A small inspection firm films roofs, masts, bridges and facades, and wants to stop hiring lifts for it. It needs an eight-rotor camera inspection drone with a two-axis gimbal. One pilot flies it, a second person watches the live picture on the ground, and the horizon has to stay level while the aircraft banks. The firm's own camcorder (420 g, about 110 mm wide, 80 high and 135 long, with a four-pole 3.5 mm video jack) flies most days. Heavier cameras fly on some jobs. All of them mount by a 1/4-20 UNC tripod thread. The crew already owns chargers for four-cell lithium polymer packs. Between sites the aircraft rides in a van rack, ready to fly, and it works from paved or mown ground.

| Target or limit | Value |
|---|---|
| Heaviest camera | 1 kg, 150 mm wide; centre of mass within 40 mm of its thread and 30 mm above its base |
| View in flight | from 15° up to straight down |
| Horizon held level | in banks up to 15° |
| Hover with the camcorder | 12 minutes, at 540 W |
| Supply | 14.8 V nominal |
| Rotor speed at full power | 7,300 rpm at most |
| One motor stopped | still holds its height with a 1 kg camera |
| Take-off mass with the camcorder | 4.5 kg at most |
| Rack space, propellers on | 1,200 × 1,200 × 450 mm high |
| Hard landing | twice its weight, one side first |
| Weather | dry, outdoors, in sun, 0 to 35 °C |
| Volume | 300 a year |
| Build cost without camera | €1,800 |

The designer's answer:

**What the brief loads**

I budget 3.9 kg with the camcorder, so 4.5 kg with a 1 kg camera. A hover then takes 4.8 N or 5.5 N a rotor. If one motor stops, the three others that turn its way must carry half the weight, 22 N, to hold the heading. The opposite one is eased to about 5.7 N for balance, which leaves (22 − 5.7) / 2 = 8.2 N for each of the other two. A landing at twice the weight on two legs puts 45 N on each foot.

**Rotors: 12-inch propellers, driven directly**

The outrunners give 0.2 N m lasting and 0.3 N m at peak. At 7,300 rpm the peak is 0.3 × 764 = 229 W. Momentum theory at 60% efficiency turns that into about 15 N on a 305 mm disc, and into 10 N at lasting torque. The remaining rotors therefore hold the aircraft without overload. A 10-inch propeller at the same speed gives (10/12)⁴ × 15 = 7 N, less than those 8.2 N.

**Fitting eight discs into the rack**

I keep 50 mm of hand room on every side and above, which leaves 1,100 × 1,100 × 400 mm.

| Layout, discs 41 mm apart | Least width | Result |
|---|---|---|
| Eight equal arms of 452 mm | 1,140 mm | too wide; fits only with discs 25 mm apart |
| Arms of 487 and 375 mm in turn | 2 × (375 + 152.4) = 1,055 mm, turned 45° | chosen |

The price is 1,279 mm across the long arms' discs. The legs go on the short arms.

**Arms and hub**

The arms are 10 mm square tube with a 1 mm wall. Flat faces sit between two 2 mm hub plates on two bolts each, where round tube would need a clamp for every arm. At the outer bolt hole, 68 mm from the axis, 15 N on a long arm gives 15 × 419 / 72 = 87 MPa. A foot touches the ground 283 mm out, so its 45 N gives a short arm 45 × 215 / 72 = 134 MPa. The tube yields at about 170 MPa. Glued inserts keep the bolts from crushing it.

**Packs in the middle, camera below**

Two 4.6 Ah packs in parallel hold 9.2 × 14.8 = 136 Wh. With 80% used, that is 12.1 minutes at 540 W; 4.5 Ah packs would give only 11.8. They lie in a cage 48 mm high, 4 mm more than the packs, so that one that swells in flight isn't squeezed and still slides out. A swollen pack can catch fire and must not fly again; the flight manual tells the pilot to check both packs before each flight. The gimbal hangs below on four rubber dampers, each bridged by a wire lanyard in case the rubber tears.

The overall height is 383 mm. Tilted down on the ground, the lens edge swings 82 mm about an axis only 66 mm up. Legs that cleared it with 15 mm to spare would bring the height to about 415 mm, past my 400 but within the rack's 450. The model has the short legs, and the tilt servo's neutral and fail-safe are a level camera for take-off and landing.

**Holding the horizon and aiming the camera**

Standard servos give 0.4 N m lasting and suit the cost aim.

| Axis | Needed with 1 kg | Servo on the axis | Chosen |
|---|---|---|---|
| Roll | 1.08 kg × 9.81 × 0.12 m × tan 15° = 0.34 N m, plus 0.39 N m if its mass lies 40 mm to one side, plus the yoke | 0.4 N m, too weak | 17 mm horn and link to an anchor 58 mm out: 3.4:1, 1.2 N m after losses |
| Tilt | 1 kg × 9.81 × 0.042 m (40 mm beside and 14 mm below the axis) = 0.41 N m | 0.4 N m, too weak | toothed belt, 14 to 21 teeth: 0.55 N m after losses |

The yoke is two plates 28 mm apart, with belt and bearings between them; the tilt servo stands out of its right limb. The roll axle runs in two flanged bearings. A sleeve between their inner rings takes the screw's clamping force, so the balls don't.

The camera's weight draws the cradle's cheeks together. The tilt bearings' flanges therefore face outward, each on the floor of a counterbore, and the yoke holds the cradle open.

**Heat under a closed dome**

The dome has no vents, so little air moves over the boards. Each speed controller passes its heat through a gap pad and an aluminium post into hub and arm. I estimate 18 K/W, so 0.6 W in a hover gives 11 K and 2.4 W at 16 A gives 43 K.

**What each piece is made of**

| Pieces | Material | Process, and what it asks |
|---|---|---|
| Arms | aluminium 6063-T6 | sawn, drilled, slotted; both lengths share their end patterns |
| Hub plates, yoke plates, hanger | aluminium 6061-T6 | laser-cut flat, anodised; the two hub plates are alike |
| Arm and motor inserts | phenolic laminate | square rod, sawn and drilled |
| Battery shelves | phenolic laminate | routed; insulates the packs |
| Legs | PA6-GF30 | moulded flat, draft both ways, slides for the saddles and the foot's bore |
| Dome | ASA | vacuum-formed, so it tapers all the way up |
| Dome blocks, tilt blocks | acetal | milled, tapped |
| Roll pivot block | aluminium 6061-T6 | milled, both bearing seats in one set-up |
| Heat posts, pulleys | aluminium 6061-T6 | turned; pulley grooves milled |
| Axles, sleeve, spacers | stainless steel 303 | turned |
| Link rod | stainless steel 304 | cut wire, threaded |
| Cradle | aluminium 5052-H32 | laser-cut, two bends, axle holes reamed in line |
| Camera pad | EPDM rubber | cut from sheet |
| Four kinds of board | FR4 | etched and populated |

At 1,200 legs a year a mould pays. At 300 domes a forming tool does. Carbon laminate would make lighter plates, but the cost aim decides for laser-cut aluminium.

Motors, propellers, servos, packs, bearings, belt, dampers, radio, satellite and video units are bought.

**Wires**

Motor leads enter each arm from below and leave through its side wall near the hub. Both slots have rubber grommets. The eight controllers stand on one power board, each over its arm. All motors at lasting torque take 104 A, 52 A a pack, through 6 mm² leads. The pack plugs are the main switch. The motor supply has no fuse, because a blown fuse would drop the aircraft; the small consumers are fused. The servo leads have slack for the whole roll travel, and a clip on the cradle takes the video cable's pull off the camera's socket.

**Building and servicing**

1. Bolts stand in the lower hub plate; arms and dome blocks go over them, then the upper plate.
2. Legs are tied on, and the power board and its controllers go in as one unit.
3. The cage is hung. The gimbal is built on the bench and hung below it.
4. Camera, packs, dome and, last, propellers.

A broken leg comes off by cutting two cable ties; the rear left one also carries the video sender, filter and buzzer, which must be moved across, and the front left one is also held by the receiver's tie. Four screws free the dome, and the packs slide out sideways once unstrapped.

**Against the brief**

| Target | Verdict |
|---|---|
| 1 kg camera, 150 mm wide | to be tested: 177 mm between the axle ends and enough torque, but each large camera's swing under the yoke must be tried |
| 15° up to straight down | travel met: 20° up to 90° down, in flight only; at 15° up the front arm and propeller show from about 11° above the picture's middle, so the gimbal must hang further forward unless each lens sees less |
| Horizon in 15° banks | travel met: 16.5° each way; the levelling itself needs firmware that isn't part of this design yet, then a flight test |
| 12 minutes at 540 W | missed: the aluminium plates and wiring bring my mass estimate to 4.1 kg, about 580 W and 11 minutes; 0.2 kg must come out; where, and at what cost, is still to be worked out; at 540 W the packs leave only 1% to spare (540 × 0.2 / 0.8 = 135 of their 136 Wh), so a timed hover must then confirm the 12 minutes |
| 14.8 V | met, with four-cell packs for the crew's chargers |
| 7,300 rpm | to be tested |
| One motor stopped | to be tested: 8.2 N needed at 4.5 kg, 8.5 N at the 4.7 kg that my mass estimate gives, 10 N lasting |
| 4.5 kg | not shown yet: 3.9 kg budget, 4.1 kg estimated without a second power board; it must be weighed |
| Rack space | met: 1,055 × 1,055 × 383 mm |
| Hard landing | to be tested: 138 MPa in the arm at 4.7 kg, and whether the legs' give leaves the tripod screw clear |
| Weather | to be tested: about 78 °C at the controllers at 16 A and 35 °C, plus the sun's heat on the dark dome, still to be measured, like the packs' capacity at 0 °C; the motors are open, so no rain |
| 300 a year | met by the processes chosen |
| Live picture on the ground | open: the sender is aboard, but a ground receiver and screen must be chosen and the range tested |
| €1,800 | not costed, which must be done before release; served by laser-cut aluminium, like hub plates, standard servos and a single mould |

Weak spots: the lens meets the ground if tilted more than 21° down while landed, the tripod screw clears level ground by only 15 mm (31 mm more leg would ease both, on mown ground too, and must be decided on before release), and all motors share one power board. Its failure would drop the aircraft: two boards are needed, each with its own pack, fuse and an opposite pair of long-arm and of short-arm motors, both feeding the flight board. Landing on four motors, at 4.7 × 9.81 / 4 = 11.5 N each against 10 N lasting and 15 N at peak, needs larger motors unless a test shows that these bear it all the way down.

**Not to be flown yet: power board**

The need for two power boards is missed: the model that follows still has one, and the 0.2 kg too much. Both hold up its release. Still to be worked out for the boards are their layout under the dome, since the two sets of motors alternate in pairs round the hub, and a fuse that carries 95 A for seconds.

design.py (build123d, millimetres) builds the pieces and their assembly, and ends with product, the parts list, where each made piece names the folder of its shop programs. Its other words: bodies: what moves as one, the first standing still; joins: how the copies of a body hold; joints: a tree, each at 0 in the pose drawn; loops: pins that close a linkage; couples: gears, screws, belts and cables; order: each copy with the way it comes from, and how far; show: about six seconds of the product at work; yearly: how many are made in a year; spec: the ratings, loads, sizes and flows of such a product; drives: what moves each axis; tools: tool points with their payload; balances: it walks, flies, swims or balances; harnesses: wires and cables with their ends, holds and runs, cut to length. Part 1 of 3:

FILE: design.py
"""Octocopter camera inspection drone with a two-axis servo gimbal."""
import math
from functools import cache

from build123d import *


# Fasteners: clearance holes and coarse pitches
CLEAR = {2: 2.2, 2.5: 2.7, 3: 3.2, 4: 4.2}
PITCH = {2: 0.4, 2.5: 0.45, 3: 0.5, 4: 0.7}
TRIPOD_D, TRIPOD_PITCH = 6.35, 1.27  # 1/4-20 UNC, ISO 1222
WASHER_D, WASHER_T = 7, 0.5  # ISO 7089 M3
LEAD_IN = 0.3  # on bearing seats, sockets and axle ends

# Arms: long and short in turn, counted anticlockwise from the right one
ARMS = 8
ARM_ANGLES = [k * 360 / ARMS for k in range(ARMS)]
BAY = 180 / ARMS  # from an arm to the middle of the bay beside it
RIGHT, REAR_LEFT, LEFT, FRONT_LEFT, FRONT, FRONT_RIGHT = 0, 135, 180, 225, 270, 315
ARM_Z, ARM_W = 286, 10
ARM_WALL = 1
LONG_R, SHORT_R, ARM_TIP = 487, 375, 19
ARM_ROOT_R = 25
STACK_PITCH = 45  # the boards' M3 square
ARM_BOLT_R = (STACK_PITCH / math.sqrt(2), 68)
INSERT_L, MOTOR_INSERT_L, INSERT_W, INSERT_LEAD = 47, 33, 7.8, 0.8
WIRE_SLOT_L, WIRE_SLOT_W = 18, 7
GROMMET_WALL, GROMMET_LIPS = 0.6, (0.5, 1.2)  # its lips' reach inside and outside the tube
WIRE_OUT_R, WIRE_IN_BACK = 82, 41  # side slot from the hub's axis, bottom slot from the motor's

# Hub
PLATE_T = 2
HUB_R, HUB_CORNER, HUB_BORE = 92, 6, 42
WINDOW_R, WINDOW_RIM, WINDOW_CORNER = (40, 70), 7, 4
HUB_TOP, HUB_UNDER = ARM_Z + ARM_W / 2 + PLATE_T, ARM_Z - ARM_W / 2 - PLATE_T

# Dome: half width over the flats and height at rim, knee, shoulder and apex
DOME_Z = 282
DOME_PROFILE = ((88.8, 0), (88, 15), (52.5, 80), (0, 106))
DOME_KNEE_R, DOME_SHOULDER_R, DOME_CROWN_R, DOME_RIDGE_R = 4, 6, 42, 6
DOME_CROWN_ROUND = 0.86  # the ridges fade into the crown
DOME_WALL = 1.2
DOME_NOTCH_W, DOME_NOTCH_H = 11, 9.5
DOME_HOLE, DOME_TAP_DEPTH = 3.6, 7.5
DOME_DRAFT = math.degrees(math.atan2(DOME_PROFILE[0][0] - DOME_PROFILE[1][0], DOME_PROFILE[1][1]))
DOME_SCREW_ANGLES = [a + BAY for a in ARM_ANGLES[::2]]
DOME_SCREW_R = DOME_PROFILE[0][0] - (ARM_Z - DOME_Z) * math.tan(math.radians(DOME_DRAFT))
DOME_BLOCK_W, DOME_BLOCK_R, DOME_BLOCK_TAIL = 8, 75.5, 4.5
DOME_BLOCK_LIP = HUB_R * math.cos(math.radians(BAY)) + 0.1 - DOME_BLOCK_R  # from its bolt to just past the hub plate's edge

# Motors, from the arm's top face
MOTOR_D, MOTOR_BASE_D, MOTOR_BASE_H = 35.5, (30, 33.5), 9
MOTOR_GAP, MOTOR_SEAM, MOTOR_CAN_TOP, MOTOR_H = 0.7, 29.5, 32, 37.5
MOTOR_HOLES = (25, 19)  # M3 pairs along and across the arm
MOTOR_SHAFT_D, MOTOR_PILOT_D, MOTOR_PILOT_H = 4, 8, 1.5
STATOR_D, STATOR_Z, STATOR_H, STATOR_SLOTS = 28, 12, 17, 12
MOTOR_LEAD_ANGLE, MOTOR_LEAD_Z = 135, 5
ADAPTER_D, ADAPTER_H, ADAPTER_SEAT_D, ADAPTER_SEAT_H, ADAPTER_L = 20, 7, 11, 8.5, 27
ADAPTER_PCD, ADAPTER_SCREWS, ADAPTER_NOTCH_W, ADAPTER_FLOOR, ADAPTER_PILOT_H = 16, 4, 4.6, 2, 2
STUD_D, STUD_THREAD_L = 4, 11.5

# Propellers 12 x 4.5: radius, chord, blade angle, thickness and height of each section
PROP_HUB_D, PROP_HUB_H = 13, 7
PROP_WASHER_D, PROP_WASHER_T = 12, 1
BLADE_SECTIONS = ((3, 9, 15, 5, 3.5), (15, 13, 24, 4, 3.4), (30, 23, 26, 3, 4.6), (46, 30, 22, 2.6, 6.2), (64, 31, 16, 2.3, 7.3), (84, 28, 12, 2, 7.8),
                  (104, 24, 10, 1.7, 8), (122, 19, 8.5, 1.4, 8), (136, 14.5, 7.5, 1.2, 8), (146, 9.5, 7, 1, 8), (152.4, 3, 7, 0.6, 8))
PROP_ANGLES = (90, 75, 137, 130, 91, 5, 39, 0)

# Legs, in the upright plane of a short arm: distance from the hub's axis, height
LEG_SEAT_Z = ARM_Z - ARM_W / 2
OUTER_RAIL, INNER_RAIL = ((147.5, 272.5), (270.9, 13.4)), ((116, 272.5), (270.4, 13.4))
RAIL_T, OUTER_RAIL_W, INNER_RAIL_W, RIB_T, RIB_W = 3, 8.2, 7.6, 2, 5
LEG_RIBS = ((262, 245), (230, 230), (214, 201), (185, 185), (163, 154), (140, 140), (118, 114), (93, 93), (68, 68))  # heights on the outer and the inner rail
LEG_BLOCKS, LEG_CHEEKS, LEG_TIES = ((99, 123), (143, 160)), ((99, 110), (143, 156)), (104.5, 152.5)
LEG_HEAD_W, LEG_HEAD_H, LEG_CHEEK_H, LEG_WALL, LEG_DRAFT = 16.4, 10, 9.5, 2.4, 1
SADDLE_PLAY = 0.2
FOOT_R, FOOT_D, FOOT_BORE, FOOT_T, FOOT_CROWN, FOOT_TILT = 277, 21, 13, 4, 0.2, 42
FOOT_Z = (FOOT_D - FOOT_T) / 2 * math.sin(math.radians(FOOT_TILT)) + FOOT_T / 2
WRAP_Z, WRAP_T = (20, 229), 0.5
TIE_W, TIE_T = 3.6, 1

# Battery cage
POST_X = 68
POST_Y = 38
POSTS = [(sx * POST_X, sy * POST_Y) for sx in (1, -1) for sy in (1, -1)]
POST_D, POST_L, POST_EDGE, PILLAR_L, PILLAR_AF = 8, 15, 0.4, 48, 4.5
SHELF_L, SHELF_W, SHELF_CORNER = 158, 88, 6
SHELF_WINDOW, SHELF_WINDOW_PITCH = (34, 20), (41, 46)
PACK_L, PACK_T, PACK_EDGE = 158, 22, 3
PACK_END_L, PACK_END_STEP = 13, 0.7  # the sleeve draws in past the cells
PACK_W = 66
SLEEVE_T = 0.3  # keeps the pillars' corners off the packs
STRAP_W, STRAP_T = 16, 1.2
STRAP_WINDOW, STRAP_WINDOW_X, BUCKLE = (12, 22), 66, (3, 21, 9)
DAMPER_D, DAMPER_L = 8, 13
DAMPER_AF, DAMPER_END, DAMPER_STUD, DAMPER_TAP = 7, 2, 8, 6.5
EYELET_D, EYELET_T, LANYARD_D, LANYARD_OUT = 7, 0.5, 1, 9
DAMPER_GAP = DAMPER_L + 2 * EYELET_T
STUD_L = 6  # male end of standoffs
UPPER_SHELF_Z = HUB_UNDER - POST_L - PLATE_T
LOWER_SHELF_Z = UPPER_SHELF_Z - PILLAR_L - PLATE_T
PACK_Z = [LOWER_SHELF_Z + PLATE_T + k * PACK_T for k in range(2)]
HANGER_T = 3
HANGER_Z = LOWER_SHELF_Z - DAMPER_GAP - HANGER_T
HANGER_ROOT = (6, 11)  # its arms start off the middle, so that the yoke passes them over the roll servo's whole travel
HANGER_ARM_W, HANGER_PAD, HANGER_HOLE = 12, (36, 36), 3.4

# Standard servo: opening 40.5 x 20.5, holes 48 x 10, spline of 25 teeth; heights from under its flange
SERVO_L, SERVO_W, SERVO_CORNER, SERVO_PLAY, SERVO_OFFSET = 40, 20, 1.5, 0.5, 10
SERVO_HOLES, SERVO_FLANGE_L, SERVO_FLANGE_T = (48, 10), 55, 2.5
SERVO_DEPTH, SERVO_TOP, SERVO_BOSS, SERVO_LEAD_Z = 26, 10, 13, -22
SERVO_GUSSET, GUSSET_NOTCH = (5, 1.4, 2), (55, 3.5)
SPLINE_TEETH, SPLINE_D, SPLINE_ROOT_D, SPLINE_TOP, SPLINE_GRIP = 25, 6, 5.4, 17, 3.5
SPLINE_RELIEF = (6.3, 0.7)  # a groove at the socket's floor takes the broach's chips

# Gimbal bearing MF84ZZ
BEARING_BORE, BEARING_D, BEARING_W, BEARING_RACE_D, BEARING_FLANGE_D, BEARING_FLANGE_T = 4, 8, 3, 5.6, 9.2, 0.6
SEAT_D_ALUMINIUM, SEAT_D_ACETAL = BEARING_D - 0.01, BEARING_D - 0.06  # press fits; each pair is also trapped between its flanges
# The camera's weight draws the cradle's cheeks together, so the tilt bearings' flanges face outward, each on the floor of a counterbore
TILT_SEAT_L, TILT_COUNTERBORE = BEARING_W - 2 * BEARING_FLANGE_T, BEARING_FLANGE_D + 0.4

# Yoke, from the roll axis: across, up
ROLL_Z, ROLL_RANGE = 171, 16.5  # each way from level: what the horn's throw gives
ROLL_POSE = -1.5
YOKE_HALF, YOKE_TOP, YOKE_BOTTOM, YOKE_BAND, YOKE_CORNER = 115, 9, -126, 15, 40
YOKE_PATCH = (-24, -26)  # the corner of the roll servo's patch
YOKE_GAP = 28
YOKE_SPACERS, YOKE_SPACER_AF = ((-105, -24), (-13.5, 0), (13.5, 0), (65, 0)), 5
YOKE_SINK_D, YOKE_TAP_DEPTH = 5.6, 7
TILT_DROP, TILT_RANGE = 105, (-20, 90)
BLOCK_T, BLOCK_END = 10, 5
BEARING_BLOCK_X, SERVO_BLOCK_X = -99.8, 104  # inner faces
BEARING_BLOCK_SCREWS, SERVO_BLOCK_SCREWS = (-15, 15), (-15, 15, 81)  # above the tilt axis
YOKE_SCREWS = [(0, 0), *YOKE_SPACERS, *((BEARING_BLOCK_X - BLOCK_T / 2, h - TILT_DROP) for h in BEARING_BLOCK_SCREWS),
               *((SERVO_BLOCK_X + BLOCK_T / 2, h - TILT_DROP) for h in SERVO_BLOCK_SCREWS)]
PIVOT_H, PIVOT_FIN_T, PIVOT_FLANGE_W, PIVOT_FLANGE_T, PIVOT_FILLET = HANGER_Z - ROLL_Z, 4, 24, 5, 3.2
PIVOT_L, PIVOT_BARREL_D, PIVOT_SCREWS = 22, 13, (17, 14)
# The roll axle's rear screw clamps collar, inner ring, sleeve, inner ring and spacer. The sleeve holds the rear bearing's flange
# off the block and the axle ends short of the rear plate, so none of that force passes through the balls
AXLE_FLOAT, COLLAR_L = 0.2, (YOKE_GAP - PIVOT_L) / 2 - BEARING_FLANGE_T
ROLL_AXLE_L, AXLE_SLEEVE_L, AXLE_SLEEVE_D, AXLE_SLEEVE_NECK = YOKE_GAP - 2 * AXLE_FLOAT, PIVOT_L - 2 * (BEARING_W - BEARING_FLANGE_T) + AXLE_FLOAT, 7.6, 1
AXLE_SPACER_BORE, AXLE_SPACER_D, AXLE_SPACER_L = 4.1, 5.6, COLLAR_L - AXLE_FLOAT
AXLE_HEAD_D, AXLE_HEAD_H, AXLE_SLOT, AXLE_THREAD_L, AXLE_PAST = 5.6, 3, (1.5, 1.2), 4.6, 4.2
AXLE_D = 3.975  # within M4-6g of ISO 965, so the threaded tips pass the bearings like the journals

# Roll linkage
ROLL_SERVO, ROLL_ANCHOR = (-44, -12), (-58, 20)
HORN_R, HORN_L, HORN_T, HORN_TOP = 17, 24, 2.5, 19
BALL_D, BALL_W, ROD_END_D, ROD_END_L, ROD_D, ROD_GRIP = 5, 5, 9, 10, 2.5, 5
LINK_Y = -(YOKE_GAP / 2 + PLATE_T + HORN_TOP + BALL_W / 2)
LINK_FOOT = Vector(ROLL_SERVO[0] - HORN_R, LINK_Y, ROLL_SERVO[1]).rotate(Axis.Y, ROLL_POSE) + (0, 0, ROLL_Z)
LINK_HEAD = Vector(ROLL_ANCHOR[0], LINK_Y, ROLL_Z + ROLL_ANCHOR[1])
ROD_L = round((LINK_HEAD - LINK_FOOT).length - 2 * (ROD_END_L - ROD_GRIP))

# Tilt drive: HTD 3M belt of 165 mm
BELT_PITCH, BELT_W, BELT_BACK, BELT_LINE, BELT_X, BELT_CENTRES = 3, 6, 1.1, 0.38, 96.3, 56.15
BELT_TAKE_UP = 0.6  # the servo slides this far each way on its bolts, to tension the belt
SERVO_TEETH, CRADLE_TEETH, GROOVE_W, GROOVE_DEPTH = 14, 21, 2, 1.3
SERVO_PULLEY_L, SERVO_PULLEY_FLANGE = 8, (14.5, 1)
CRADLE_PULLEY_W, PULLEY_SCREW_R, PULLEY_TAP_DEPTH = 10.5, 6.2, 5.5

# Cradle and camcorder
CRADLE_X, CRADLE_DEPTH, CRADLE_DROP, CRADLE_T, CRADLE_BEND = (-97, 92), 50, 46.5, 1.5, 2
CRADLE_W, CRADLE_MID = CRADLE_X[1] - CRADLE_X[0], sum(CRADLE_X) / 2
CRADLE_EAR_R, CRADLE_SHOULDER = 15, 12
CRADLE_SLOT_W, CRADLE_SLOTS = 6.6, ((-58, 36), (0, 60), (58, 36))  # middle and length
CRADLE_PULLEY_L = SERVO_BLOCK_X - BEARING_FLANGE_T - CRADLE_X[1]
PAD_SIZE, PAD_T = (46, 46), 1
CAMERA_X, CAMERA_DROP = -11, CRADLE_DROP - CRADLE_T - PAD_T
LENS_D, LENS_Z, LENS_FRONT, LENS_GLASS_D = 59, 30, -70, 22
CAMERA_BODY, CAMERA_DOOR_T, CAMERA_BACK = (56, 58), 11, 46
CAMERA_SOCKET, JACK_D, JACK_L = (-CAMERA_BODY[0] / 2, 35, 11), 3.5, 14  # A/V out, four-pole 3.5 mm jack
CAMERA_HUMP = ((-64, 44, 24, 68), (-48, 46, 24, 72), (-20, 44, 20, 75), (10, 42, 20, 70), (40, 36, 20, 61))  # place, width below and above, height
TRIPOD_HEAD, TRIPOD_RING = (12, 4), (18, 1.6)  # the ring folds flat to the rear

# Boards, all hidden by the dome
BOARD_T, BOARD_W, BOARD_CORNER = 1.6, 53, 4
STACK = [(sx * STACK_PITCH / 2, sy * STACK_PITCH / 2) for sx, sy in ((1, 1), (-1, 1), (-1, -1), (1, -1))]
SHORT_STANDOFF, TALL_STANDOFF, STANDOFF_AF = 10, 18, 5.5
POWER_BOARD_R, AUX_PAD_R, BUS_BAY = 58, 49, 67.5
RING_FOOT_R, RING_FOOT_ANGLES = 28, [a - BAY for a in ARM_ANGLES[::2]]  # the power ring's own standoffs, between the arms
PACK_PAD_Y, PACK_PAD_PITCH, PACK_PAD_HOLE = 8, 14, 4.4
AUX_BAYS = {"V_LIGHT_R": 22.5, "V_LIGHT_L": 202.5, "V_SERVO": 337.5, "V_VIDEO": 112.5}  # where each fused outlet lies
SERVO_INLET, SERVO_INLET_PEGS, SERVO_INLET_PEG_D = (16.4, -11.4), ((7.18, 0), (7.18, -2.5)), 1.7  # the flight board's Nano-Fit socket
ESC_R, ESC_L, ESC_W, ESC_CHAMFER, ESC_LIFT = 37, 41, 26, 3.5, 5
ESC_POSTS, ESC_POST_D, ESC_POST_HOLE, ESC_POST_COLLAR = ((6, 10), (6, -10)), 2, 2.15, 3.4
ESC_HEADER, HEADER_PINS, HEADER_PITCH, HEADER_PIN, HEADER_HOLE = (2.2, 0), 5, 2.54, 0.64, 1
ESC_PINS = [(ESC_HEADER[0], (k - (HEADER_PINS - 1) / 2) * HEADER_PITCH) for k in range(HEADER_PINS)]
ESC_PHASE, ESC_PHASE_PITCH, ESC_PHASE_HOLE = (29.5, 11), 4.8, 1.6
# The dome is shut, so each controller's heat leaves through a gap pad and a post on its arm's outer bolt into hub and arm: 3 + 4 + 11 K/W in still air.
# That is 11 K over the day in a hover (0.6 W) and 43 K at 16 A (2.4 W)
HEAT_POST_AF, HEAT_POST_L, HEAT_POST_TAP, GAP_PAD_T = 14, 15, 7.5, 2
POWER_BOARD_Z = HUB_TOP + SHORT_STANDOFF
ESC_Z = POWER_BOARD_Z + BOARD_T + ESC_LIFT
FLIGHT_BOARD_Z = POWER_BOARD_Z + BOARD_T + SHORT_STANDOFF + DAMPER_L
NAV_BOARD_Z = FLIGHT_BOARD_Z + BOARD_T + TALL_STANDOFF
GPS_Z = NAV_BOARD_Z + BOARD_T + SHORT_STANDOFF

LIGHT_R, LIGHT_L, LIGHT_W, LIGHT_LEDS, LIGHT_SLEEVE = 310, 250, 8, 15, (18, 9, 3)
RECEIVER_R, RECEIVER, RECEIVER_TIE_R, TAPE_T = 138, (44, 20, 6), 133, 1.5
REGULATOR_R, REGULATOR = 116, (20, 18, 5)
SENDER, SENDER_Z, SENDER_TIE_OUT = (44, 22, 8), 198, 0.6
FILTER, VIDEO_CABLE_D, FLAG = (29, 10, 5), 2, (17, 18, 0.4)
FILTER_Z, FILTER_OUT, FILTER_LEAN, FILTER_NECK = 134, (-4, 24), 16, (20, 4)  # its stiff sleeve lies along the leg's inner rail; the body stands off from it
CLIP, CLIP_BITE, CLIP_CABLE_Y = (4.5, 20, 12), 7, CAMERA_SOCKET[1]  # takes the video cable's pull off the camcorder's socket
BUZZER_D, BUZZER_H, BUZZER_Z = 12, 9, 226.5

LOW = (Align.CENTER, Align.CENTER, Align.MIN)
HIGH = (Align.CENTER, Align.CENTER, Align.MAX)
CUT = Mode.SUBTRACT


def motor_r(angle):
    return SHORT_R if angle % 90 else LONG_R


def polar(angle, r, across=0.0, z=0.0):
    """A point r along the arm or bay at that angle, and across it anticlockwise."""
    return Vector(r, across, z).rotate(Axis.Z, angle)


def ring_feet():
    return [polar(a, RING_FOOT_R) for a in RING_FOOT_ANGLES]


def rail_at(rail, z):
    (r0, z0), (r1, z1) = rail
    return r0 + (r1 - r0) * (z - z0) / (z1 - z0)


def rims(builder, d):
    """The round edges of that diameter."""
    return builder.edges().filter_by(GeomType.CIRCLE).filter_by(lambda e: abs(2 * e.radius - d) < 0.005)


def pulley_d(teeth):
    return teeth * BELT_PITCH / math.pi - 2 * BELT_LINE


def facing(at, z_dir, x_dir=None):
    return Location(Plane(origin=at, x_dir=x_dir, z_dir=z_dir))


def on_arm(angle, r, z=ARM_Z, across=0.0, turn=0.0):
    return Location(polar(angle, r, across, z), (0, 0, angle + turn))


def on_yoke(x, y, z):
    """A point of the gimbal, measured from the roll axis."""
    return Vector(x, y, z).rotate(Axis.Y, ROLL_POSE) + (0, 0, ROLL_Z)


def skirt_normal(angle):
    return polar(angle, math.cos(math.radians(DOME_DRAFT)), 0, math.sin(math.radians(DOME_DRAFT)))


# ---------------------------------------------------------------- airframe

def arm_holes(reach):
    return [*ARM_BOLT_R, reach - MOTOR_HOLES[0] / 2, reach + MOTOR_HOLES[0] / 2]


def make_arm(reach):
    """Square tube along x, measured from the hub's axis. The motor's wires go in from below and come out at the side, where the thrust hardly strains the wall."""
    with BuildPart() as arm:
        with BuildSketch(Plane.YZ.offset(ARM_ROOT_R)):
            Rectangle(ARM_W, ARM_W)
            Rectangle(ARM_W - 2 * ARM_WALL, ARM_W - 2 * ARM_WALL, mode=CUT)
        extrude(amount=reach + ARM_TIP - ARM_ROOT_R)
        with Locations(*[(r, 0) for r in arm_holes(reach)]):
            Hole(CLEAR[3] / 2)
        for r, plane in ((WIRE_OUT_R, Plane.XZ), (reach - WIRE_IN_BACK, Plane.XY)):
            with BuildSketch(plane), Locations((r, 0)):
                SlotOverall(WIRE_SLOT_L, WIRE_SLOT_W)
            extrude(amount=-ARM_W, mode=CUT)
    return arm.part


def make_long_arm():
    return make_arm(LONG_R)


def make_short_arm():
    return make_arm(SHORT_R)


def make_insert(first, last, holes):
    """Keeps the bolts from crushing the tube. It goes in chamfer first, and is glued with pins through its holes."""
    with BuildPart() as insert:
        with BuildSketch(Plane.YZ.offset(first)):
            Rectangle(INSERT_W, INSERT_W)
        extrude(amount=last - first)
        chamfer(insert.edges().group_by(Axis.X)[-1], INSERT_LEAD)
        with Locations(*[(x, 0) for x in holes]):
            Hole(CLEAR[3] / 2)
    return insert.part


def make_arm_insert():
    return make_insert(ARM_ROOT_R, ARM_ROOT_R + INSERT_L, ARM_BOLT_R)


def make_motor_insert():
    return make_insert(-MOTOR_INSERT_L / 2, MOTOR_INSERT_L / 2, (-MOTOR_HOLES[0] / 2, MOTOR_HOLES[0] / 2))


def make_arm_grommet():
    """Lines a wire slot; the tube's outer face is z = 0."""
    with BuildPart() as grommet:
        for z, high, out in ((-ARM_WALL - GROMMET_WALL, GROMMET_WALL, GROMMET_LIPS[0]), (-ARM_WALL, ARM_WALL, 0), (0, GROMMET_WALL, GROMMET_LIPS[1])):
            with BuildSketch(Plane.XY.offset(z)):
                SlotOverall(WIRE_SLOT_L + 2 * out, WIRE_SLOT_W + 2 * out)
            extrude(amount=high)
        with BuildSketch():
            SlotOverall(WIRE_SLOT_L - 2 * GROMMET_WALL, WIRE_SLOT_W - 2 * GROMMET_WALL)
        extrude(amount=ARM_W, both=True, mode=CUT)
    return grommet.part


def make_hub_plate():
    """Upper and lower plate are alike: a key reaches the screws of posts and standoffs through the other plate's holes."""
    half = [(r * math.sin(math.radians(BAY)) - WINDOW_RIM) / math.cos(math.radians(BAY)) for r in WINDOW_R]
    with BuildSketch() as window:
        Polygon((WINDOW_R[0], -half[0]), (WINDOW_R[1], -half[1]), (WINDOW_R[1], half[1]), (WINDOW_R[0], half[0]), align=None)
        fillet(window.vertices(), WINDOW_CORNER)
    with BuildPart() as plate:
        with BuildSketch() as outline:
            RegularPolygon(HUB_R, ARMS)
            fillet(outline.vertices(), HUB_CORNER)
            Circle(HUB_BORE / 2, mode=CUT)
            with PolarLocations(0, ARMS, BAY):
                add(window.sketch, mode=CUT)
        extrude(amount=PLATE_T)
        with Locations(*[polar(a, r) for a in ARM_ANGLES for r in ARM_BOLT_R], *[polar(a, DOME_BLOCK_R) for a in DOME_SCREW_ANGLES], *ring_feet(), *POSTS):
            Hole(CLEAR[3] / 2)
    return plate.part


@cache
def dome_body(inset=0.0, below=0.0):
    """The dome as a solid of rounded octagons: inset from its outer skin, and drawn on below its rim."""
    rim, knee, shoulder, apex = DOME_PROFILE
    with BuildLine() as profile:
        Polyline((rim[0] + below * math.tan(math.radians(DOME_DRAFT)), -below), knee, shoulder, apex, (-shoulder[0], shoulder[1]))
        for corner, radius in ((knee, DOME_KNEE_R), (shoulder, DOME_SHOULDER_R), (apex, DOME_CROWN_R)):
            fillet(profile.vertices().sort_by_distance((*corner, 0))[0], radius)
    stretches = sorted((e for e in profile.edges() if e.center().X > -1), key=lambda e: e.center().Y)
    crown_half = stretches[-1].bounding_box().max.X
    with BuildPart() as body:
        for edge in stretches:
            steps = (0, 1) if edge.geom_type == GeomType.LINE else (0, 0.12, 0.24, 0.36, 0.46) if edge is stretches[-1] else (0, 0.5, 1)
            rising = (edge @ 0).X > (edge @ 1).X
            for step in steps:
                point, way = (edge @ step, edge % step) if rising else (edge @ (1 - step), -(edge % (1 - step)))
                half, z = point.X - inset * way.Y, point.Y + inset * way.X
                with BuildSketch(Plane.XY.offset(z)) as section:
                    RegularPolygon(half, ARMS, major_radius=False)
                    fillet(section.vertices(), DOME_CROWN_ROUND * half if point.X < crown_half + 1 else DOME_RIDGE_R - inset)
            loft(ruled=len(steps) == 2)
    return body.part


def make_dome():
    outside, inside = dome_body(), dome_body(DOME_WALL, DOME_WALL)
    with BuildPart() as dome:
        add(outside)
        add(inside, mode=CUT)
        with PolarLocations(HUB_R, ARMS):
            Box(2 * ARM_W, DOME_NOTCH_W, 2 * DOME_NOTCH_H, mode=CUT)
        with Locations(*[facing(polar(a, DOME_SCREW_R, 0, ARM_Z - DOME_Z), skirt_normal(a)) for a in DOME_SCREW_ANGLES]):
            Cylinder(DOME_HOLE / 2, 4 * DOME_WALL, mode=CUT)
    return dome.part


def dome_block_nose():
    return Plane(origin=Vector(DOME_SCREW_R - DOME_BLOCK_R, 0, 0) - skirt_normal(0) * DOME_WALL, z_dir=skirt_normal(0))


def make_dome_block():
    # Bolted between the hub plates; its nose leans with the skirt, and a lip at the upper plate's edge keeps it from turning
    nose = dome_block_nose()
    with BuildPart() as block:
        with BuildSketch(Plane.YZ.offset(-DOME_BLOCK_TAIL)):
            Rectangle(DOME_BLOCK_W, ARM_W)
        extrude(amount=2 * ARM_W)
        with Locations((DOME_BLOCK_LIP, 0, ARM_W / 2)):
            Box(ARM_W, DOME_BLOCK_W, PLATE_T, align=(Align.MIN, Align.CENTER, Align.MIN))
        split(bisect_by=nose, keep=Keep.BOTTOM)
        Hole(CLEAR[3] / 2)
        with Locations(nose):
            Cylinder(3 / 2, DOME_TAP_DEPTH, align=HIGH, mode=CUT)
    return block.part


def make_heat_post():
    """The nut of an arm's outer bolt; it props and cools the speed controller above it."""
    with BuildPart() as post:
        with BuildSketch():
            RegularPolygon(HEAT_POST_AF / 2, 6, major_radius=False)
        extrude(amount=HEAT_POST_L)
        Cylinder(3 / 2, HEAT_POST_TAP, align=LOW, mode=CUT)
    return post.part


def make_gap_pad():
    """Drawn unsqueezed, 0.4 into the controller."""
    with BuildPart() as pad:
        Cylinder(HEAT_POST_AF / 2, GAP_PAD_T, align=LOW)
    return pad.part


def leg_bar(start, end, thick, wide):
    """A rail or rib of the lattice, drafted both ways from the leg's middle plane."""
    a, b = Vector(start[0], 0, start[1]), Vector(end[0], 0, end[1])
    edge = thick / 2 - wide / 2 * math.tan(math.radians(2 * LEG_DRAFT))
    with BuildPart() as bar:
        with BuildSketch(Plane(origin=a, x_dir=(0, 1, 0), z_dir=b - a)) as section:
            Polygon((0, -thick / 2), (wide / 2, -edge), (wide / 2, edge), (0, thick / 2), (-wide / 2, edge), (-wide / 2, -edge), align=None)
            fillet(section.vertices().filter_by(lambda v: abs(v.X) > 1), thick / 4)
        extrude(amount=(b - a).length)
    return bar.part


def foot_plane():
    return Plane(origin=(FOOT_R, 0, FOOT_Z), x_dir=(0, 1, 0), z_dir=(math.sin(math.radians(FOOT_TILT)), 0, math.cos(math.radians(FOOT_TILT))))


def leg_saddle(reach=2 * ARM_W):
    """The room for the arm between the cheeks, and the pockets that core the blocks out."""
    with BuildPart() as saddle:
        with BuildSketch(Plane.XY.offset(LEG_SEAT_Z)), Locations(((LEG_BLOCKS[0][0] + LEG_BLOCKS[1][1]) / 2, 0)):
            Rectangle(LEG_BLOCKS[1][1] - LEG_BLOCKS[0][0] + 2 * LEG_WALL, ARM_W + SADDLE_PLAY)
        extrude(amount=reach, taper=-0.6 * LEG_DRAFT)
        with BuildSketch(Plane.XY.offset(LEG_SEAT_Z - LEG_HEAD_H + LEG_WALL)):
            for r0, r1 in LEG_BLOCKS:
                with Locations(((r0 + r1) / 2, 0)):
                    RectangleRounded(r1 - r0 - 2 * LEG_WALL, ARM_W - 1, 1.5)
        extrude(amount=LEG_HEAD_H - LEG_WALL, taper=-LEG_DRAFT)
    return saddle.part


@cache
def leg_moulding():
    """Lattice leg with two saddles for the arm and a round foot; x is measured from the hub's axis, z from the floor."""
    bars = [leg_bar(*OUTER_RAIL, RAIL_T, OUTER_RAIL_W), leg_bar(*INNER_RAIL, RAIL_T, INNER_RAIL_W)]
    bars += [leg_bar((rail_at(OUTER_RAIL, a), a), (rail_at(INNER_RAIL, b), b), RIB_T, RIB_W) for a, b in LEG_RIBS]
    saddle, foot, ring = leg_saddle(), foot_plane(), (FOOT_D - FOOT_T) / 2
    (a0, a1), (b0, b1) = LEG_BLOCKS
    with BuildPart() as leg:
        with BuildSketch(Plane.XZ) as head:
            for r0, r1, z0, z1 in (*((*b, -LEG_HEAD_H, 0) for b in LEG_BLOCKS), *((*c, 0, LEG_CHEEK_H) for c in LEG_CHEEKS), (a1, b0, -LEG_WALL, 0)):
                with Locations((r0, LEG_SEAT_Z + z0)):
                    Rectangle(r1 - r0, z1 - z0 + (z1 == 0), align=Align.MIN)
            fillet(head.vertices().group_by(Axis.Y)[0], 3)
            fillet(head.vertices().group_by(Axis.Y)[-1], 2)
        extrude(amount=LEG_HEAD_W / 2, both=True, taper=LEG_DRAFT)
        add(bars)
        with BuildSketch(Plane(origin=foot.origin, x_dir=foot.y_dir, z_dir=(0, 1, 0))):
            Polygon((0, -FOOT_T / 2 - FOOT_CROWN), (ring, -FOOT_T / 2), (ring, FOOT_T / 2), (0, FOOT_T / 2 + FOOT_CROWN), align=None)
            with Locations((ring, 0)):
                Circle(FOOT_T / 2)
        revolve(axis=Axis(foot.origin, foot.z_dir))
        add(saddle, mode=CUT)
    return leg.part


def make_landing_leg():
    moulding = leg_moulding()
    with BuildPart() as leg:
        add(moulding)
        with Locations(foot_plane()):
            Cylinder(FOOT_BORE / 2, 2 * FOOT_T, mode=CUT)
    return leg.part


def make_leg_wrap():
    """Cloth tape round the front right leg."""
    with BuildPart() as wrap:
        for skin, mode in ((WRAP_T, Mode.ADD), (0, CUT)):
            for z in WRAP_Z:
                outer, inner = rail_at(OUTER_RAIL, z), rail_at(INNER_RAIL, z)
                with BuildSketch(Plane.XY.offset(z)), Locations(((outer + inner) / 2, 0)):
                    RectangleRounded(outer - inner + 1.2 * RAIL_T + 2 * skin, OUTER_RAIL_W + 2 * skin, 0.8 + skin)
            loft(mode=mode)
    return wrap.part


def make_tie(corners):
    """A cable tie drawn tight round those corners in the yz plane, with its head low on one side."""
    with BuildPart() as tie:
        with BuildSketch(Plane.YZ):
            held = Polygon(*corners, *[(-y, z) for y, z in reversed(corners)], align=None)
            offset(amount=TIE_T)
            add(held, mode=CUT)
        extrude(amount=TIE_W / 2, both=True)
        with Locations((0, corners[0][0] + TIE_T, corners[0][1] + TIE_W)):
            Box(TIE_W + 1.4, 2.5, TIE_W + 1, align=(Align.CENTER, Align.MIN, Align.CENTER))
        extrude(Plane.YZ * held, amount=TIE_W, both=True, mode=CUT)
    return tie.part


def make_leg_tie():
    return make_tie([(LEG_HEAD_W / 2, -LEG_HEAD_H), (LEG_HEAD_W / 2, LEG_CHEEK_H), (ARM_W / 2, ARM_W)])


def make_receiver_tie():
    return make_tie([(LEG_HEAD_W / 2, -LEG_WALL), (LEG_HEAD_W / 2, 2 * TIE_W - LEG_WALL), (RECEIVER[1] / 2, ARM_W + TAPE_T), (RECEIVER[1] / 2, ARM_W + TAPE_T + RECEIVER[2])])


def make_sender_tie():
    return make_tie([(SENDER[1] / 2 + SENDER_TIE_OUT, z) for z in (-OUTER_RAIL_W, SENDER[2])])


def make_filter_tie():
    round_neck = [tuple(polar(a, FILTER_NECK[1] / 2 / math.cos(math.radians(15))))[:2] for a in range(-15, 90, 30)]
    return make_tie([(FILTER_NECK[1] / 2, -FILTER_NECK[1] / 2 - INNER_RAIL_W), *round_neck[1:]])


def make_buzzer_tie():
    round_buzzer = [tuple(polar(a, BUZZER_D / 2 / math.cos(math.radians(10))))[:2] for a in range(-20, 90, 20)]
    return make_tie([(OUTER_RAIL_W / 2, -BUZZER_D / 2 - RAIL_T), *round_buzzer])


# ---------------------------------------------------------------- rotors

def motor_holes():
    return [(s * MOTOR_HOLES[0] / 2, 0) for s in (1, -1)] + [(0, s * MOTOR_HOLES[1] / 2) for s in (1, -1)]


def adapter_holes():
    return [polar(45 + k * 360 / ADAPTER_SCREWS, ADAPTER_PCD / 2) for k in range(ADAPTER_SCREWS)]


def make_motor_stator():
    """Vented base, bearing tube and wound stack of the outrunner."""
    with BuildPart() as stator:
        Cone(MOTOR_BASE_D[0] / 2, MOTOR_BASE_D[1] / 2, MOTOR_BASE_H, align=LOW)
        with Locations((0, 0, MOTOR_BASE_H)):
            Cylinder(STATOR_D / 2, 3, align=HIGH, mode=CUT)
        with PolarLocations(MOTOR_BASE_D[1] / 2, 3, MOTOR_LEAD_ANGLE + 90, 270):
            Box(10, 9, 6.5, align=LOW, mode=CUT)
        with Locations(facing(polar(MOTOR_LEAD_ANGLE, STATOR_D / 2, 0, MOTOR_LEAD_Z), polar(MOTOR_LEAD_ANGLE, 1))):  # boot of the leads
            Cylinder(3.4, 2, align=LOW)
        Cylinder(5.5, STATOR_Z + STATOR_H + 2, align=LOW)
        with BuildSketch(Plane.XY.offset(STATOR_Z)):
            Circle(STATOR_D / 2)
            with PolarLocations(STATOR_D / 2, STATOR_SLOTS):
                Rectangle(13, 1.5, mode=CUT)
        extrude(amount=STATOR_H)
        Hole(MOTOR_SHAFT_D / 2)
        Cylinder(4.5, 2, align=LOW, mode=CUT)
        with Locations(*motor_holes()):
            Cylinder(3 / 2, 5, align=LOW, mode=CUT)
    return stator.part


def make_motor_rotor():
    """Bell with its magnet ring, vents, shaft and circlip."""
    r, bore, shaft, rim, boss = MOTOR_D / 2, STATOR_D / 2 + 0.4, MOTOR_SHAFT_D / 2 - 0.02, MOTOR_BASE_H + MOTOR_GAP, STATOR_Z + STATOR_H + 2.05
    with BuildPart() as rotor:
        with BuildSketch(Plane.XZ):
            Polygon((0, 0.6), (3.5, 0.6), (3.5, 1.95), (shaft, 1.95), (shaft, boss), (4, boss), (4, MOTOR_CAN_TOP), (bore, MOTOR_CAN_TOP), (bore, rim), (r - 0.4, rim), (r, rim + 0.4),
                    (r, MOTOR_CAN_TOP - 1), (r - 0.8, MOTOR_CAN_TOP + 0.4), (ADAPTER_D / 2 + 0.5, MOTOR_H), (MOTOR_PILOT_D / 2 - 0.02, MOTOR_H),
                    (MOTOR_PILOT_D / 2 - 0.02, MOTOR_H + MOTOR_PILOT_H), (0, MOTOR_H + MOTOR_PILOT_H), align=None)
        revolve(axis=Axis.Z)
        with BuildSketch(Plane.XY.offset(MOTOR_SEAM)):  # seam between can and cap
            Circle(r + 1)
            Circle(r - 0.3, mode=CUT)
        extrude(amount=0.3, mode=CUT)
        with BuildSketch(Plane.XY.offset(MOTOR_CAN_TOP)), PolarLocations(13, ADAPTER_SCREWS, 45):
            SlotOverall(8, 4, rotation=90)
        extrude(amount=MOTOR_H, mode=CUT)
        with Locations(*[p + (0, 0, MOTOR_H) for p in adapter_holes()]):
            Cylinder(2 / 2, 5, align=HIGH, mode=CUT)
    return rotor.part


def make_propeller_adapter():
    with BuildPart() as adapter:
        for d, h in ((ADAPTER_D, ADAPTER_H), (ADAPTER_SEAT_D, ADAPTER_SEAT_H), (STUD_D, ADAPTER_L)):
            Cylinder(d / 2, h, align=LOW)
        chamfer(adapter.edges().sort_by(Axis.Z)[-1], 0.5)
        Cylinder(MOTOR_PILOT_D / 2, ADAPTER_PILOT_H, align=LOW, mode=CUT)
        with BuildSketch(Plane.XY.offset(ADAPTER_FLOOR)), PolarLocations(ADAPTER_D / 2, ADAPTER_SCREWS, 45):
            SlotCenterToCenter(ADAPTER_D - ADAPTER_PCD, ADAPTER_NOTCH_W)
        extrude(amount=ADAPTER_H, mode=CUT)
        with Locations(*adapter_holes()):
            Hole(CLEAR[2] / 2)
    return adapter.part


@cache
def make_propeller_ccw():
    """Two twisted blades of cambered section; seen from above it turns anticlockwise."""
    with BuildPart() as blade:
        for r, chord, angle, thick, z in BLADE_SECTIONS:
            with BuildSketch(Plane(origin=(r, 0, z), x_dir=(0, math.cos(math.radians(angle)), math.sin(math.radians(angle))), z_dir=(1, 0, 0))):
                with BuildLine():
                    foil = Spline([(u * chord, v * thick) for u, v in ((-0.5, -0.1), (-0.15, 0.42), (0.2, 0.55), (0.43, 0.3), (0.5, -0.08), (0.42, -0.38), (0.2, -0.45), (-0.15, -0.38), (-0.5, -0.3))])
                    Line(foil @ 1, foil @ 0)
                make_face()
        loft()
    with BuildPart() as propeller:
        Cylinder(PROP_HUB_D / 2, PROP_HUB_H, align=LOW, rotation=(0, 0, 90))
        with PolarLocations(0, 2):
            add(blade.part)
        Hole(STUD_D / 2 + 0.05)
    return propeller.part


def make_propeller_cw():
    return mirror(make_propeller_ccw(), Plane.XZ)


# ---------------------------------------------------------------- battery cage

def make_cage_post():
    with BuildPart() as post:
        Cylinder(POST_D / 2, POST_L, align=LOW)
        chamfer(post.edges().filter_by(GeomType.CIRCLE), POST_EDGE)
        Hole(3 / 2)
    return post.part


def make_battery_shelf():
    with BuildPart() as shelf:
        with BuildSketch():
            RectangleRounded(SHELF_L, SHELF_W, SHELF_CORNER)
            with GridLocations(*SHELF_WINDOW_PITCH, 3, 2):
                RectangleRounded(*SHELF_WINDOW, WINDOW_CORNER, mode=CUT)
            with GridLocations(2 * STRAP_WINDOW_X, 1, 2, 1):
                RectangleRounded(*STRAP_WINDOW, (STRAP_WINDOW[1] - STRAP_W) / 2, mode=CUT)
        extrude(amount=PLATE_T)
        with Locations(*POSTS):
            Hole(CLEAR[3] / 2)
    return shelf.part


def make_battery_pack():
    with BuildPart() as cells:
        Box(PACK_L - 2 * PACK_END_L, PACK_W, PACK_T, align=LOW)
        fillet(cells.edges(), PACK_EDGE)
    with BuildPart() as pack:
        with Locations((0, 0, PACK_END_STEP)):
            Box(PACK_L, PACK_W - 2 * PACK_END_STEP, PACK_T - 2 * PACK_END_STEP, align=LOW)
        fillet(pack.edges(), PACK_EDGE)
        add(cells.part)
    return pack.part


def make_battery_strap():
    """It lies on the upper shelf, dives through its two windows and draws both packs down on the lower shelf; the tail doubles back through a buckle."""
    top, end = PLATE_T + 2 * PACK_T - PACK_END_STEP, PACK_L / 2
    half = [(end, 0), (end, top - PACK_EDGE / 2), (end - PACK_EDGE / 2, top), (STRAP_WINDOW_X - STRAP_WINDOW[0] / 2, PILLAR_L + 2 * PLATE_T)]
    with BuildPart() as strap:
        with BuildSketch(Plane.XZ):
            held = Polygon(*half, *[(-x, z) for x, z in reversed(half)], align=None)
            offset(amount=STRAP_T)
            add(held, mode=CUT)
        extrude(amount=STRAP_W / 2, both=True)
        with Locations((end, 0, top - BUCKLE[2])):
            Box(*BUCKLE, align=(Align.MIN, Align.CENTER, Align.CENTER))
    return strap.part


def make_standoff(length, flats):
    with BuildPart() as standoff:
        with BuildSketch():
            RegularPolygon(flats / 2, 6, major_radius=False)
        extrude(amount=length)
        Cylinder(3 / 2, length + STUD_L, align=LOW)
        Cylinder(3 / 2, STUD_L + 1, align=LOW, mode=CUT)
    return standoff.part


def make_pillar_sleeve():
    with BuildPart() as sleeve:
        with BuildSketch():
            pillar = RegularPolygon(PILLAR_AF / 2, 6, major_radius=False)
            offset(amount=SLEEVE_T)
            add(pillar, mode=CUT)
        extrude(amount=PILLAR_L)
    return sleeve.part


def make_damper():
    """Rubber between two steel hexagons, by which it is tightened and held."""
    with BuildPart() as damper:
        with BuildSketch():
            RegularPolygon(DAMPER_AF / 2, 6, major_radius=False)
        extrude(amount=DAMPER_L)
        with Locations((0, 0, DAMPER_L / 2)):
            Box(2 * DAMPER_D, 2 * DAMPER_D, DAMPER_L - 2 * DAMPER_END, mode=CUT)
            Cylinder(DAMPER_D / 2, DAMPER_L - 2 * DAMPER_END)
        Cylinder(3 / 2, DAMPER_L + DAMPER_STUD, align=LOW)
        Cylinder(3 / 2, DAMPER_TAP, align=LOW, mode=CUT)
    return damper.part


def make_safety_lanyard():
    """A slack wire rope from one end of a damper to the other: it catches the gimbal if the rubber tears. It bows toward +y."""
    bow = DAMPER_GAP / 2 - LANYARD_D
    with BuildPart() as lanyard:
        with BuildSketch(Plane.XZ.offset(-LANYARD_OUT)), Locations((0, LANYARD_D)):
            Circle(LANYARD_D / 2)
        revolve(axis=Axis((0, LANYARD_OUT, LANYARD_D + bow), (1, 0, 0)), revolution_arc=180)
        with Locations((0, LANYARD_OUT, LANYARD_D), (0, LANYARD_OUT, LANYARD_D + 2 * bow)):  # crimped barrels
            Box(2 * LANYARD_D, LANYARD_OUT - DAMPER_D / 2 - 1, 2 * LANYARD_D, align=(Align.CENTER, Align.MAX, Align.CENTER))
        with BuildSketch(Plane.XY, Plane.XY.offset(DAMPER_GAP - EYELET_T)):
            Circle(EYELET_D / 2)
            Rectangle(2 * LANYARD_D, LANYARD_OUT, align=(Align.CENTER, Align.MIN))
            Circle(CLEAR[3] / 2, mode=CUT)
        extrude(amount=EYELET_T)
    return lanyard.part


# ---------------------------------------------------------------- gimbal

def pivot_holes():
    return [(sx * PIVOT_SCREWS[0] / 2, sy * PIVOT_SCREWS[1] / 2) for sx in (1, -1) for sy in (1, -1)]


def servo_holes():
    return [(sx * SERVO_HOLES[0] / 2 - SERVO_OFFSET, sy * SERVO_HOLES[1] / 2) for sx in (1, -1) for sy in (1, -1)]


def spline_outline():
    return [tuple(polar(k * 180 / SPLINE_TEETH, (SPLINE_ROOT_D if k % 2 else SPLINE_D) / 2))[:2] for k in range(2 * SPLINE_TEETH)]


def on_hanger_arm(x, y, share):
    """A point on the middle of the hanger's arm that ends at x, y."""
    root = Vector(math.copysign(HANGER_ROOT[0], x), math.copysign(HANGER_ROOT[1], y))
    return root + (Vector(x, y) - root) * share


def make_gimbal_hanger():
    """A cross under the four dampers, with a lug for the roll link."""
    anchor = (LINK_HEAD.X, LINK_HEAD.Y)
    with BuildPart() as hanger:
        with BuildSketch() as outline:
            for x, y in POSTS:
                SlotCenterPoint(on_hanger_arm(x, y, 0.5), (x, y), HANGER_ARM_W)
            Rectangle(*HANGER_PAD)
            SlotCenterPoint((anchor[0], anchor[1] + HANGER_ARM_W / 4), anchor, HANGER_ARM_W - 2)
            Polygon((-POST_X, -POST_Y), (-POST_X, -POST_Y - HANGER_ARM_W / 2), (anchor[0], anchor[1] - HANGER_ARM_W / 2 + 1), anchor, align=None)
            fillet(outline.vertices().filter_by(lambda v: abs(v.X) < HANGER_PAD[0] / 2 + 1), WINDOW_CORNER)
            fillet(outline.vertices().sort_by_distance((anchor[0] + HANGER_ARM_W / 2, anchor[1] + HANGER_ARM_W / 4, 0))[0], 2)
        extrude(amount=HANGER_T)
        with Locations(*POSTS, *pivot_holes(), anchor):
            Hole(HANGER_HOLE / 2)
    return hanger.part


def make_roll_pivot_block():
    """Flange, fin and bearing barrel in one profile; z is the roll axis."""
    with BuildPart() as block:
        with BuildSketch() as profile:
            Circle(PIVOT_BARREL_D / 2)
            Rectangle(PIVOT_FIN_T, PIVOT_H, align=(Align.CENTER, Align.MIN))
            with Locations((0, PIVOT_H)):
                Rectangle(PIVOT_FLANGE_W, PIVOT_FLANGE_T, align=(Align.CENTER, Align.MAX))
            fillet(profile.vertices().filter_by(lambda v: abs(v.X) < PIVOT_FIN_T), PIVOT_FILLET)
        extrude(amount=PIVOT_L / 2, both=True)
        Hole(SEAT_D_ALUMINIUM / 2)
        chamfer(rims(block, SEAT_D_ALUMINIUM), LEAD_IN)
        with Locations(*[facing((x, PIVOT_H, z), (0, 1, 0)) for x, z in pivot_holes()]):
            Cylinder(3 / 2, PIVOT_FLANGE_T, align=HIGH, mode=CUT)
    return block.part


def make_yoke_plate(front):
    """The inverted U, seen from its outer face. The front one is widened for the roll servo."""
    side, inner = 1 if front else -1, YOKE_HALF - YOKE_BAND
    with BuildPart() as plate:
        with BuildSketch() as outline:
            under = [(YOKE_PATCH[0], YOKE_TOP - YOKE_BAND), YOKE_PATCH, (-inner, YOKE_PATCH[1])] if front else [(-inner, YOKE_TOP - YOKE_BAND)]
            Polygon((YOKE_HALF, YOKE_BOTTOM), (YOKE_HALF, YOKE_TOP), (-YOKE_HALF, YOKE_TOP), (-YOKE_HALF, YOKE_BOTTOM), (-inner, YOKE_BOTTOM), *reversed(under),
                    (inner, YOKE_TOP - YOKE_BAND), (inner, YOKE_BOTTOM), align=None)
            for corner in under + [(inner, YOKE_TOP - YOKE_BAND)]:
                fillet(outline.vertices().sort_by_distance((*corner, 0))[0], 3 if front and corner in under else YOKE_CORNER - YOKE_BAND)
            fillet(outline.vertices().group_by(Axis.Y)[-1], YOKE_CORNER)
            fillet(outline.vertices().group_by(Axis.Y)[0], 1)
            if front:
                with Locations((ROLL_SERVO[0] - SERVO_OFFSET, ROLL_SERVO[1])):
                    RectangleRounded(SERVO_L + SERVO_PLAY, SERVO_W + SERVO_PLAY, SERVO_CORNER, mode=CUT)
                with Locations(ROLL_SERVO), Locations(*servo_holes()):
                    Circle(CLEAR[4] / 2, mode=CUT)
        extrude(amount=PLATE_T)
        with Locations(*[(side * x, y, PLATE_T) for x, y in YOKE_SCREWS]):
            CounterSinkHole(CLEAR[2.5] / 2, YOKE_SINK_D / 2, counter_sink_angle=90)
    return plate.part


def make_front_yoke_plate():
    return make_yoke_plate(True)


def make_rear_yoke_plate():
    return make_yoke_plate(False)


def make_yoke_spacer():
    with BuildPart() as spacer:
        with BuildSketch():
            RegularPolygon(YOKE_SPACER_AF / 2, 6, major_radius=False)
        extrude(amount=YOKE_GAP)
        with Locations((0, 0, 0), (0, 0, YOKE_GAP - YOKE_TAP_DEPTH)):
            Cylinder(2.5 / 2, YOKE_TAP_DEPTH, align=LOW, mode=CUT)
    return spacer.part

def make_roll_axle():
    """Its collar stands on the front plate; tapped M2.5 at both ends."""
    with BuildPart() as axle:
        Cylinder(AXLE_SPACER_D / 2, COLLAR_L, align=LOW)
        Cylinder(AXLE_D / 2, ROLL_AXLE_L, align=LOW)
        chamfer(axle.edges().sort_by(Axis.Z)[-1], LEAD_IN)
        with Locations((0, 0, 0), (0, 0, ROLL_AXLE_L - YOKE_TAP_DEPTH)):
            Cylinder(2.5 / 2, YOKE_TAP_DEPTH, align=LOW, mode=CUT)
    return axle.part


def make_axle_sleeve():
    """Between the roll bearings' inner rings; its belly keeps it in line in the bore until the axle is in."""
    with BuildPart() as sleeve:
        Cylinder(AXLE_SPACER_D / 2, AXLE_SLEEVE_L, align=LOW)
        with Locations((0, 0, AXLE_SLEEVE_NECK)):
            Cylinder(AXLE_SLEEVE_D / 2, AXLE_SLEEVE_L - 2 * AXLE_SLEEVE_NECK, align=LOW)
        Hole(AXLE_SPACER_BORE / 2)
    return sleeve.part


def make_axle_spacer():
    return make_washer(AXLE_SPACER_BORE, AXLE_SPACER_D, AXLE_SPACER_L)


def make_side_block(screws, servo):
    """Stands between the yoke plates with a tilt bearing; x points up from the tilt axis, z away from the cradle."""
    with BuildPart() as block:
        with BuildSketch():
            with Locations(((screws[0] + screws[-1]) / 2, 0)):
                Rectangle(screws[-1] - screws[0] + 2 * BLOCK_END, YOKE_GAP)
            Circle(SEAT_D_ACETAL / 2, mode=CUT)
            if servo:
                with Locations((BELT_CENTRES - SERVO_OFFSET, 0)):
                    RectangleRounded(SERVO_L + 2 * BELT_TAKE_UP, SERVO_W + SERVO_PLAY, SERVO_CORNER + SERVO_PLAY / 2, mode=CUT)
                    SlotOverall(*GUSSET_NOTCH, mode=CUT)
                with Locations((BELT_CENTRES, 0)), Locations(*servo_holes()):
                    Circle(CLEAR[3] / 2, mode=CUT)
        extrude(amount=BLOCK_T)
        with Locations((0, 0, TILT_SEAT_L)):
            Cylinder(TILT_COUNTERBORE / 2, BLOCK_T, align=LOW, mode=CUT)
        chamfer(rims(block, SEAT_D_ACETAL).sort_by(Axis.Z)[-1], LEAD_IN)
        with Locations(*[facing((x, s * YOKE_GAP / 2, BLOCK_T / 2), (0, s, 0)) for x in screws for s in (1, -1)]):
            Cylinder(2.5 / 2, YOKE_TAP_DEPTH, align=HIGH, mode=CUT)
    return block.part


def make_tilt_bearing_block():
    return make_side_block(BEARING_BLOCK_SCREWS, False)


def make_tilt_servo_block():
    return make_side_block(SERVO_BLOCK_SCREWS, True)


def axle_length(between):
    return BEARING_W + between + CRADLE_T + AXLE_PAST


def make_tilt_axle(between):
    """Stub axle with a slotted head; its M4 nut clamps the bearing's inner ring, what lies between, and the cradle's cheek."""
    with BuildPart() as axle:
        Cylinder(AXLE_HEAD_D / 2, AXLE_HEAD_H, align=HIGH)
        Cylinder(AXLE_D / 2, axle_length(between), align=LOW)
        chamfer(axle.edges().sort_by(Axis.Z)[-1], 0.5)
        chamfer(axle.edges().sort_by(Axis.Z)[0], LEAD_IN)
        with Locations((0, 0, -AXLE_HEAD_H)):
            Box(AXLE_HEAD_D, *AXLE_SLOT, align=LOW, mode=CUT)
    return axle.part


def make_idle_axle():
    return make_tilt_axle(AXLE_SPACER_L)


def make_drive_axle():
    return make_tilt_axle(CRADLE_PULLEY_L)


def pulley_outline(teeth):
    with BuildSketch() as outline:
        Circle(pulley_d(teeth) / 2)
        with PolarLocations(pulley_d(teeth) / 2 - GROOVE_DEPTH + GROOVE_W, teeth):
            SlotOverall(2 * GROOVE_W, GROOVE_W, mode=CUT)
    return outline.sketch


def make_servo_pulley():
    """Its splined end lies at z = 0, the flange that guides the belt at the other."""
    teeth = pulley_outline(SERVO_TEETH)
    with BuildPart() as pulley:
        extrude(teeth, amount=SERVO_PULLEY_L)
        with Locations((0, 0, SERVO_PULLEY_L)):
            Cylinder(SERVO_PULLEY_FLANGE[0] / 2, SERVO_PULLEY_FLANGE[1], align=HIGH)
        with BuildSketch():
            Polygon(*spline_outline(), align=None)
        extrude(amount=SPLINE_GRIP, mode=CUT)
        Cone(SPLINE_D / 2 + LEAD_IN, SPLINE_D / 2 - 2 * LEAD_IN, 3 * LEAD_IN, align=LOW, mode=CUT)
        with Locations((0, 0, SPLINE_GRIP)):
            Cylinder(SPLINE_RELIEF[0] / 2, SPLINE_RELIEF[1], align=HIGH, mode=CUT)
        Hole(CLEAR[3] / 2)
    return pulley.part


def make_cradle_pulley():
    teeth = pulley_outline(CRADLE_TEETH)
    with BuildPart() as pulley:
        extrude(teeth, amount=CRADLE_PULLEY_W)
        Cylinder(AXLE_SPACER_D / 2, CRADLE_PULLEY_L, align=LOW)
        Hole(BEARING_BORE / 2)
        with PolarLocations(PULLEY_SCREW_R, 2):
            Cylinder(2 / 2, PULLEY_TAP_DEPTH, align=LOW, mode=CUT)
    return pulley.part


def make_tilt_belt():
    """x runs from the cradle's pulley to the servo's."""
    large, small = pulley_d(CRADLE_TEETH) / 2, pulley_d(SERVO_TEETH) / 2
    wrap = math.degrees(math.acos((large - small) / BELT_CENTRES))
    far = Vector(BELT_CENTRES, 0)
    with BuildPart() as belt:
        with BuildSketch():
            for back, mode in ((BELT_BACK, Mode.ADD), (0, CUT)):
                with BuildLine():
                    lower = CenterArc((0, 0), large + back, wrap, 360 - 2 * wrap)
                    upper = CenterArc(far, small + back, -wrap, 2 * wrap)
                    Line(lower @ 1, upper @ 0)
                    Line(upper @ 1, lower @ 0)
                make_face(mode=mode)
            teeth = [polar(180 + k * 360 / CRADLE_TEETH, large - 0.3) for k in range(-5, 6)] + [far + polar(k * 360 / SERVO_TEETH, small - 0.3) for k in range(-3, 4)]
            for s in (1, -1):
                start, end = polar(s * wrap, large - 0.3), far + polar(s * wrap, small - 0.3)
                teeth += [start + (end - start).normalized() * BELT_PITCH * (k + 0.55) for k in range(18)]
            with Locations(*teeth):
                Circle(0.4 * GROOVE_W)
        extrude(amount=BELT_W)
    return belt.part


def cradle_cheek():
    """A cheek's outline about the tilt axis, down to the floor's underside."""
    corner = Vector(CRADLE_DEPTH / 2, CRADLE_SHOULDER - CRADLE_DROP)
    touch = (corner.normalized() * CRADLE_EAR_R).rotate(Axis.Z, math.degrees(math.acos(CRADLE_EAR_R / corner.length)))
    with BuildSketch() as cheek:
        with BuildLine():
            Polyline((-touch.X, touch.Y), (-corner.X, corner.Y), (-corner.X, -CRADLE_DROP), (corner.X, -CRADLE_DROP), corner, touch)
            ThreePointArc(touch, (0, CRADLE_EAR_R), (-touch.X, touch.Y))
        make_face()
    return cheek.sketch


def make_cradle():
    cheek = cradle_cheek()
    with BuildPart() as cradle:
        with BuildSketch(Plane.XZ), Locations((0, 0)):
            RectangleRounded(CRADLE_W, 2 * CRADLE_DROP, CRADLE_BEND + CRADLE_T)
            RectangleRounded(CRADLE_W - 2 * CRADLE_T, 2 * (CRADLE_DROP - CRADLE_T), CRADLE_BEND, mode=CUT)
        extrude(amount=CRADLE_DEPTH / 2, both=True)
        extrude(Plane.YZ * cheek, amount=CRADLE_W, both=True, mode=Mode.INTERSECT)
        with BuildSketch():
            for x, length in CRADLE_SLOTS:
                with Locations((x, 0)):
                    SlotOverall(length, CRADLE_SLOT_W)
        extrude(amount=-CRADLE_DROP, mode=CUT)
        with Locations(Plane.YZ):
            Hole(BEARING_BORE / 2)
        with BuildSketch(Plane.YZ), PolarLocations(PULLEY_SCREW_R, 2, 90):
            Circle(CLEAR[2] / 2)
        extrude(amount=CRADLE_W, mode=CUT)
    return cradle.part


def make_camera_pad():
    with BuildPart() as pad:
        with BuildSketch():
            RectangleRounded(*PAD_SIZE, WINDOW_CORNER)
            Circle(CRADLE_SLOT_W / 2, mode=CUT)
        extrude(amount=PAD_T)
    return pad.part


def make_link_rod():
    with BuildPart() as rod:
        Cylinder(ROD_D / 2, ROD_L, align=LOW)
        chamfer(rod.edges().filter_by(GeomType.CIRCLE), 0.3)
    return rod.part


def make_rod_end():
    """The eye lies about y, the shank along z."""
    with BuildPart() as end:
        Cylinder(ROD_END_D / 2, 3, rotation=(90, 0, 0))
        with Locations((0, 0, ROD_END_L)):
            Cylinder(2, ROD_END_L - 3.5, align=HIGH)
            Cylinder(ROD_D / 2, ROD_GRIP + 1, align=HIGH, mode=CUT)
        Sphere(BALL_D / 2 + 0.03, rotation=(90, 0, 0), mode=CUT)
    return end.part


def make_rod_end_ball():
    with BuildPart() as ball:
        Sphere(BALL_D / 2)
        Cylinder(1.8, BALL_W)
        Hole(2.1 / 2)
    return ball.part


def make_ball_cup():
    with BuildPart() as cup:
        with BuildSketch(Plane.XZ):
            Polygon((0, -ROD_END_L), (2, -ROD_END_L), (2, -4.5), (3.6, -2), (3.6, 1), (0, 1), align=None)
            Circle(BALL_D / 2 + 0.03, mode=CUT)
        revolve(axis=Axis.Z)
        with Locations((0, 0, -ROD_END_L)):
            Cylinder(ROD_D / 2, ROD_GRIP + 1, align=LOW, mode=CUT)
    return cup.part
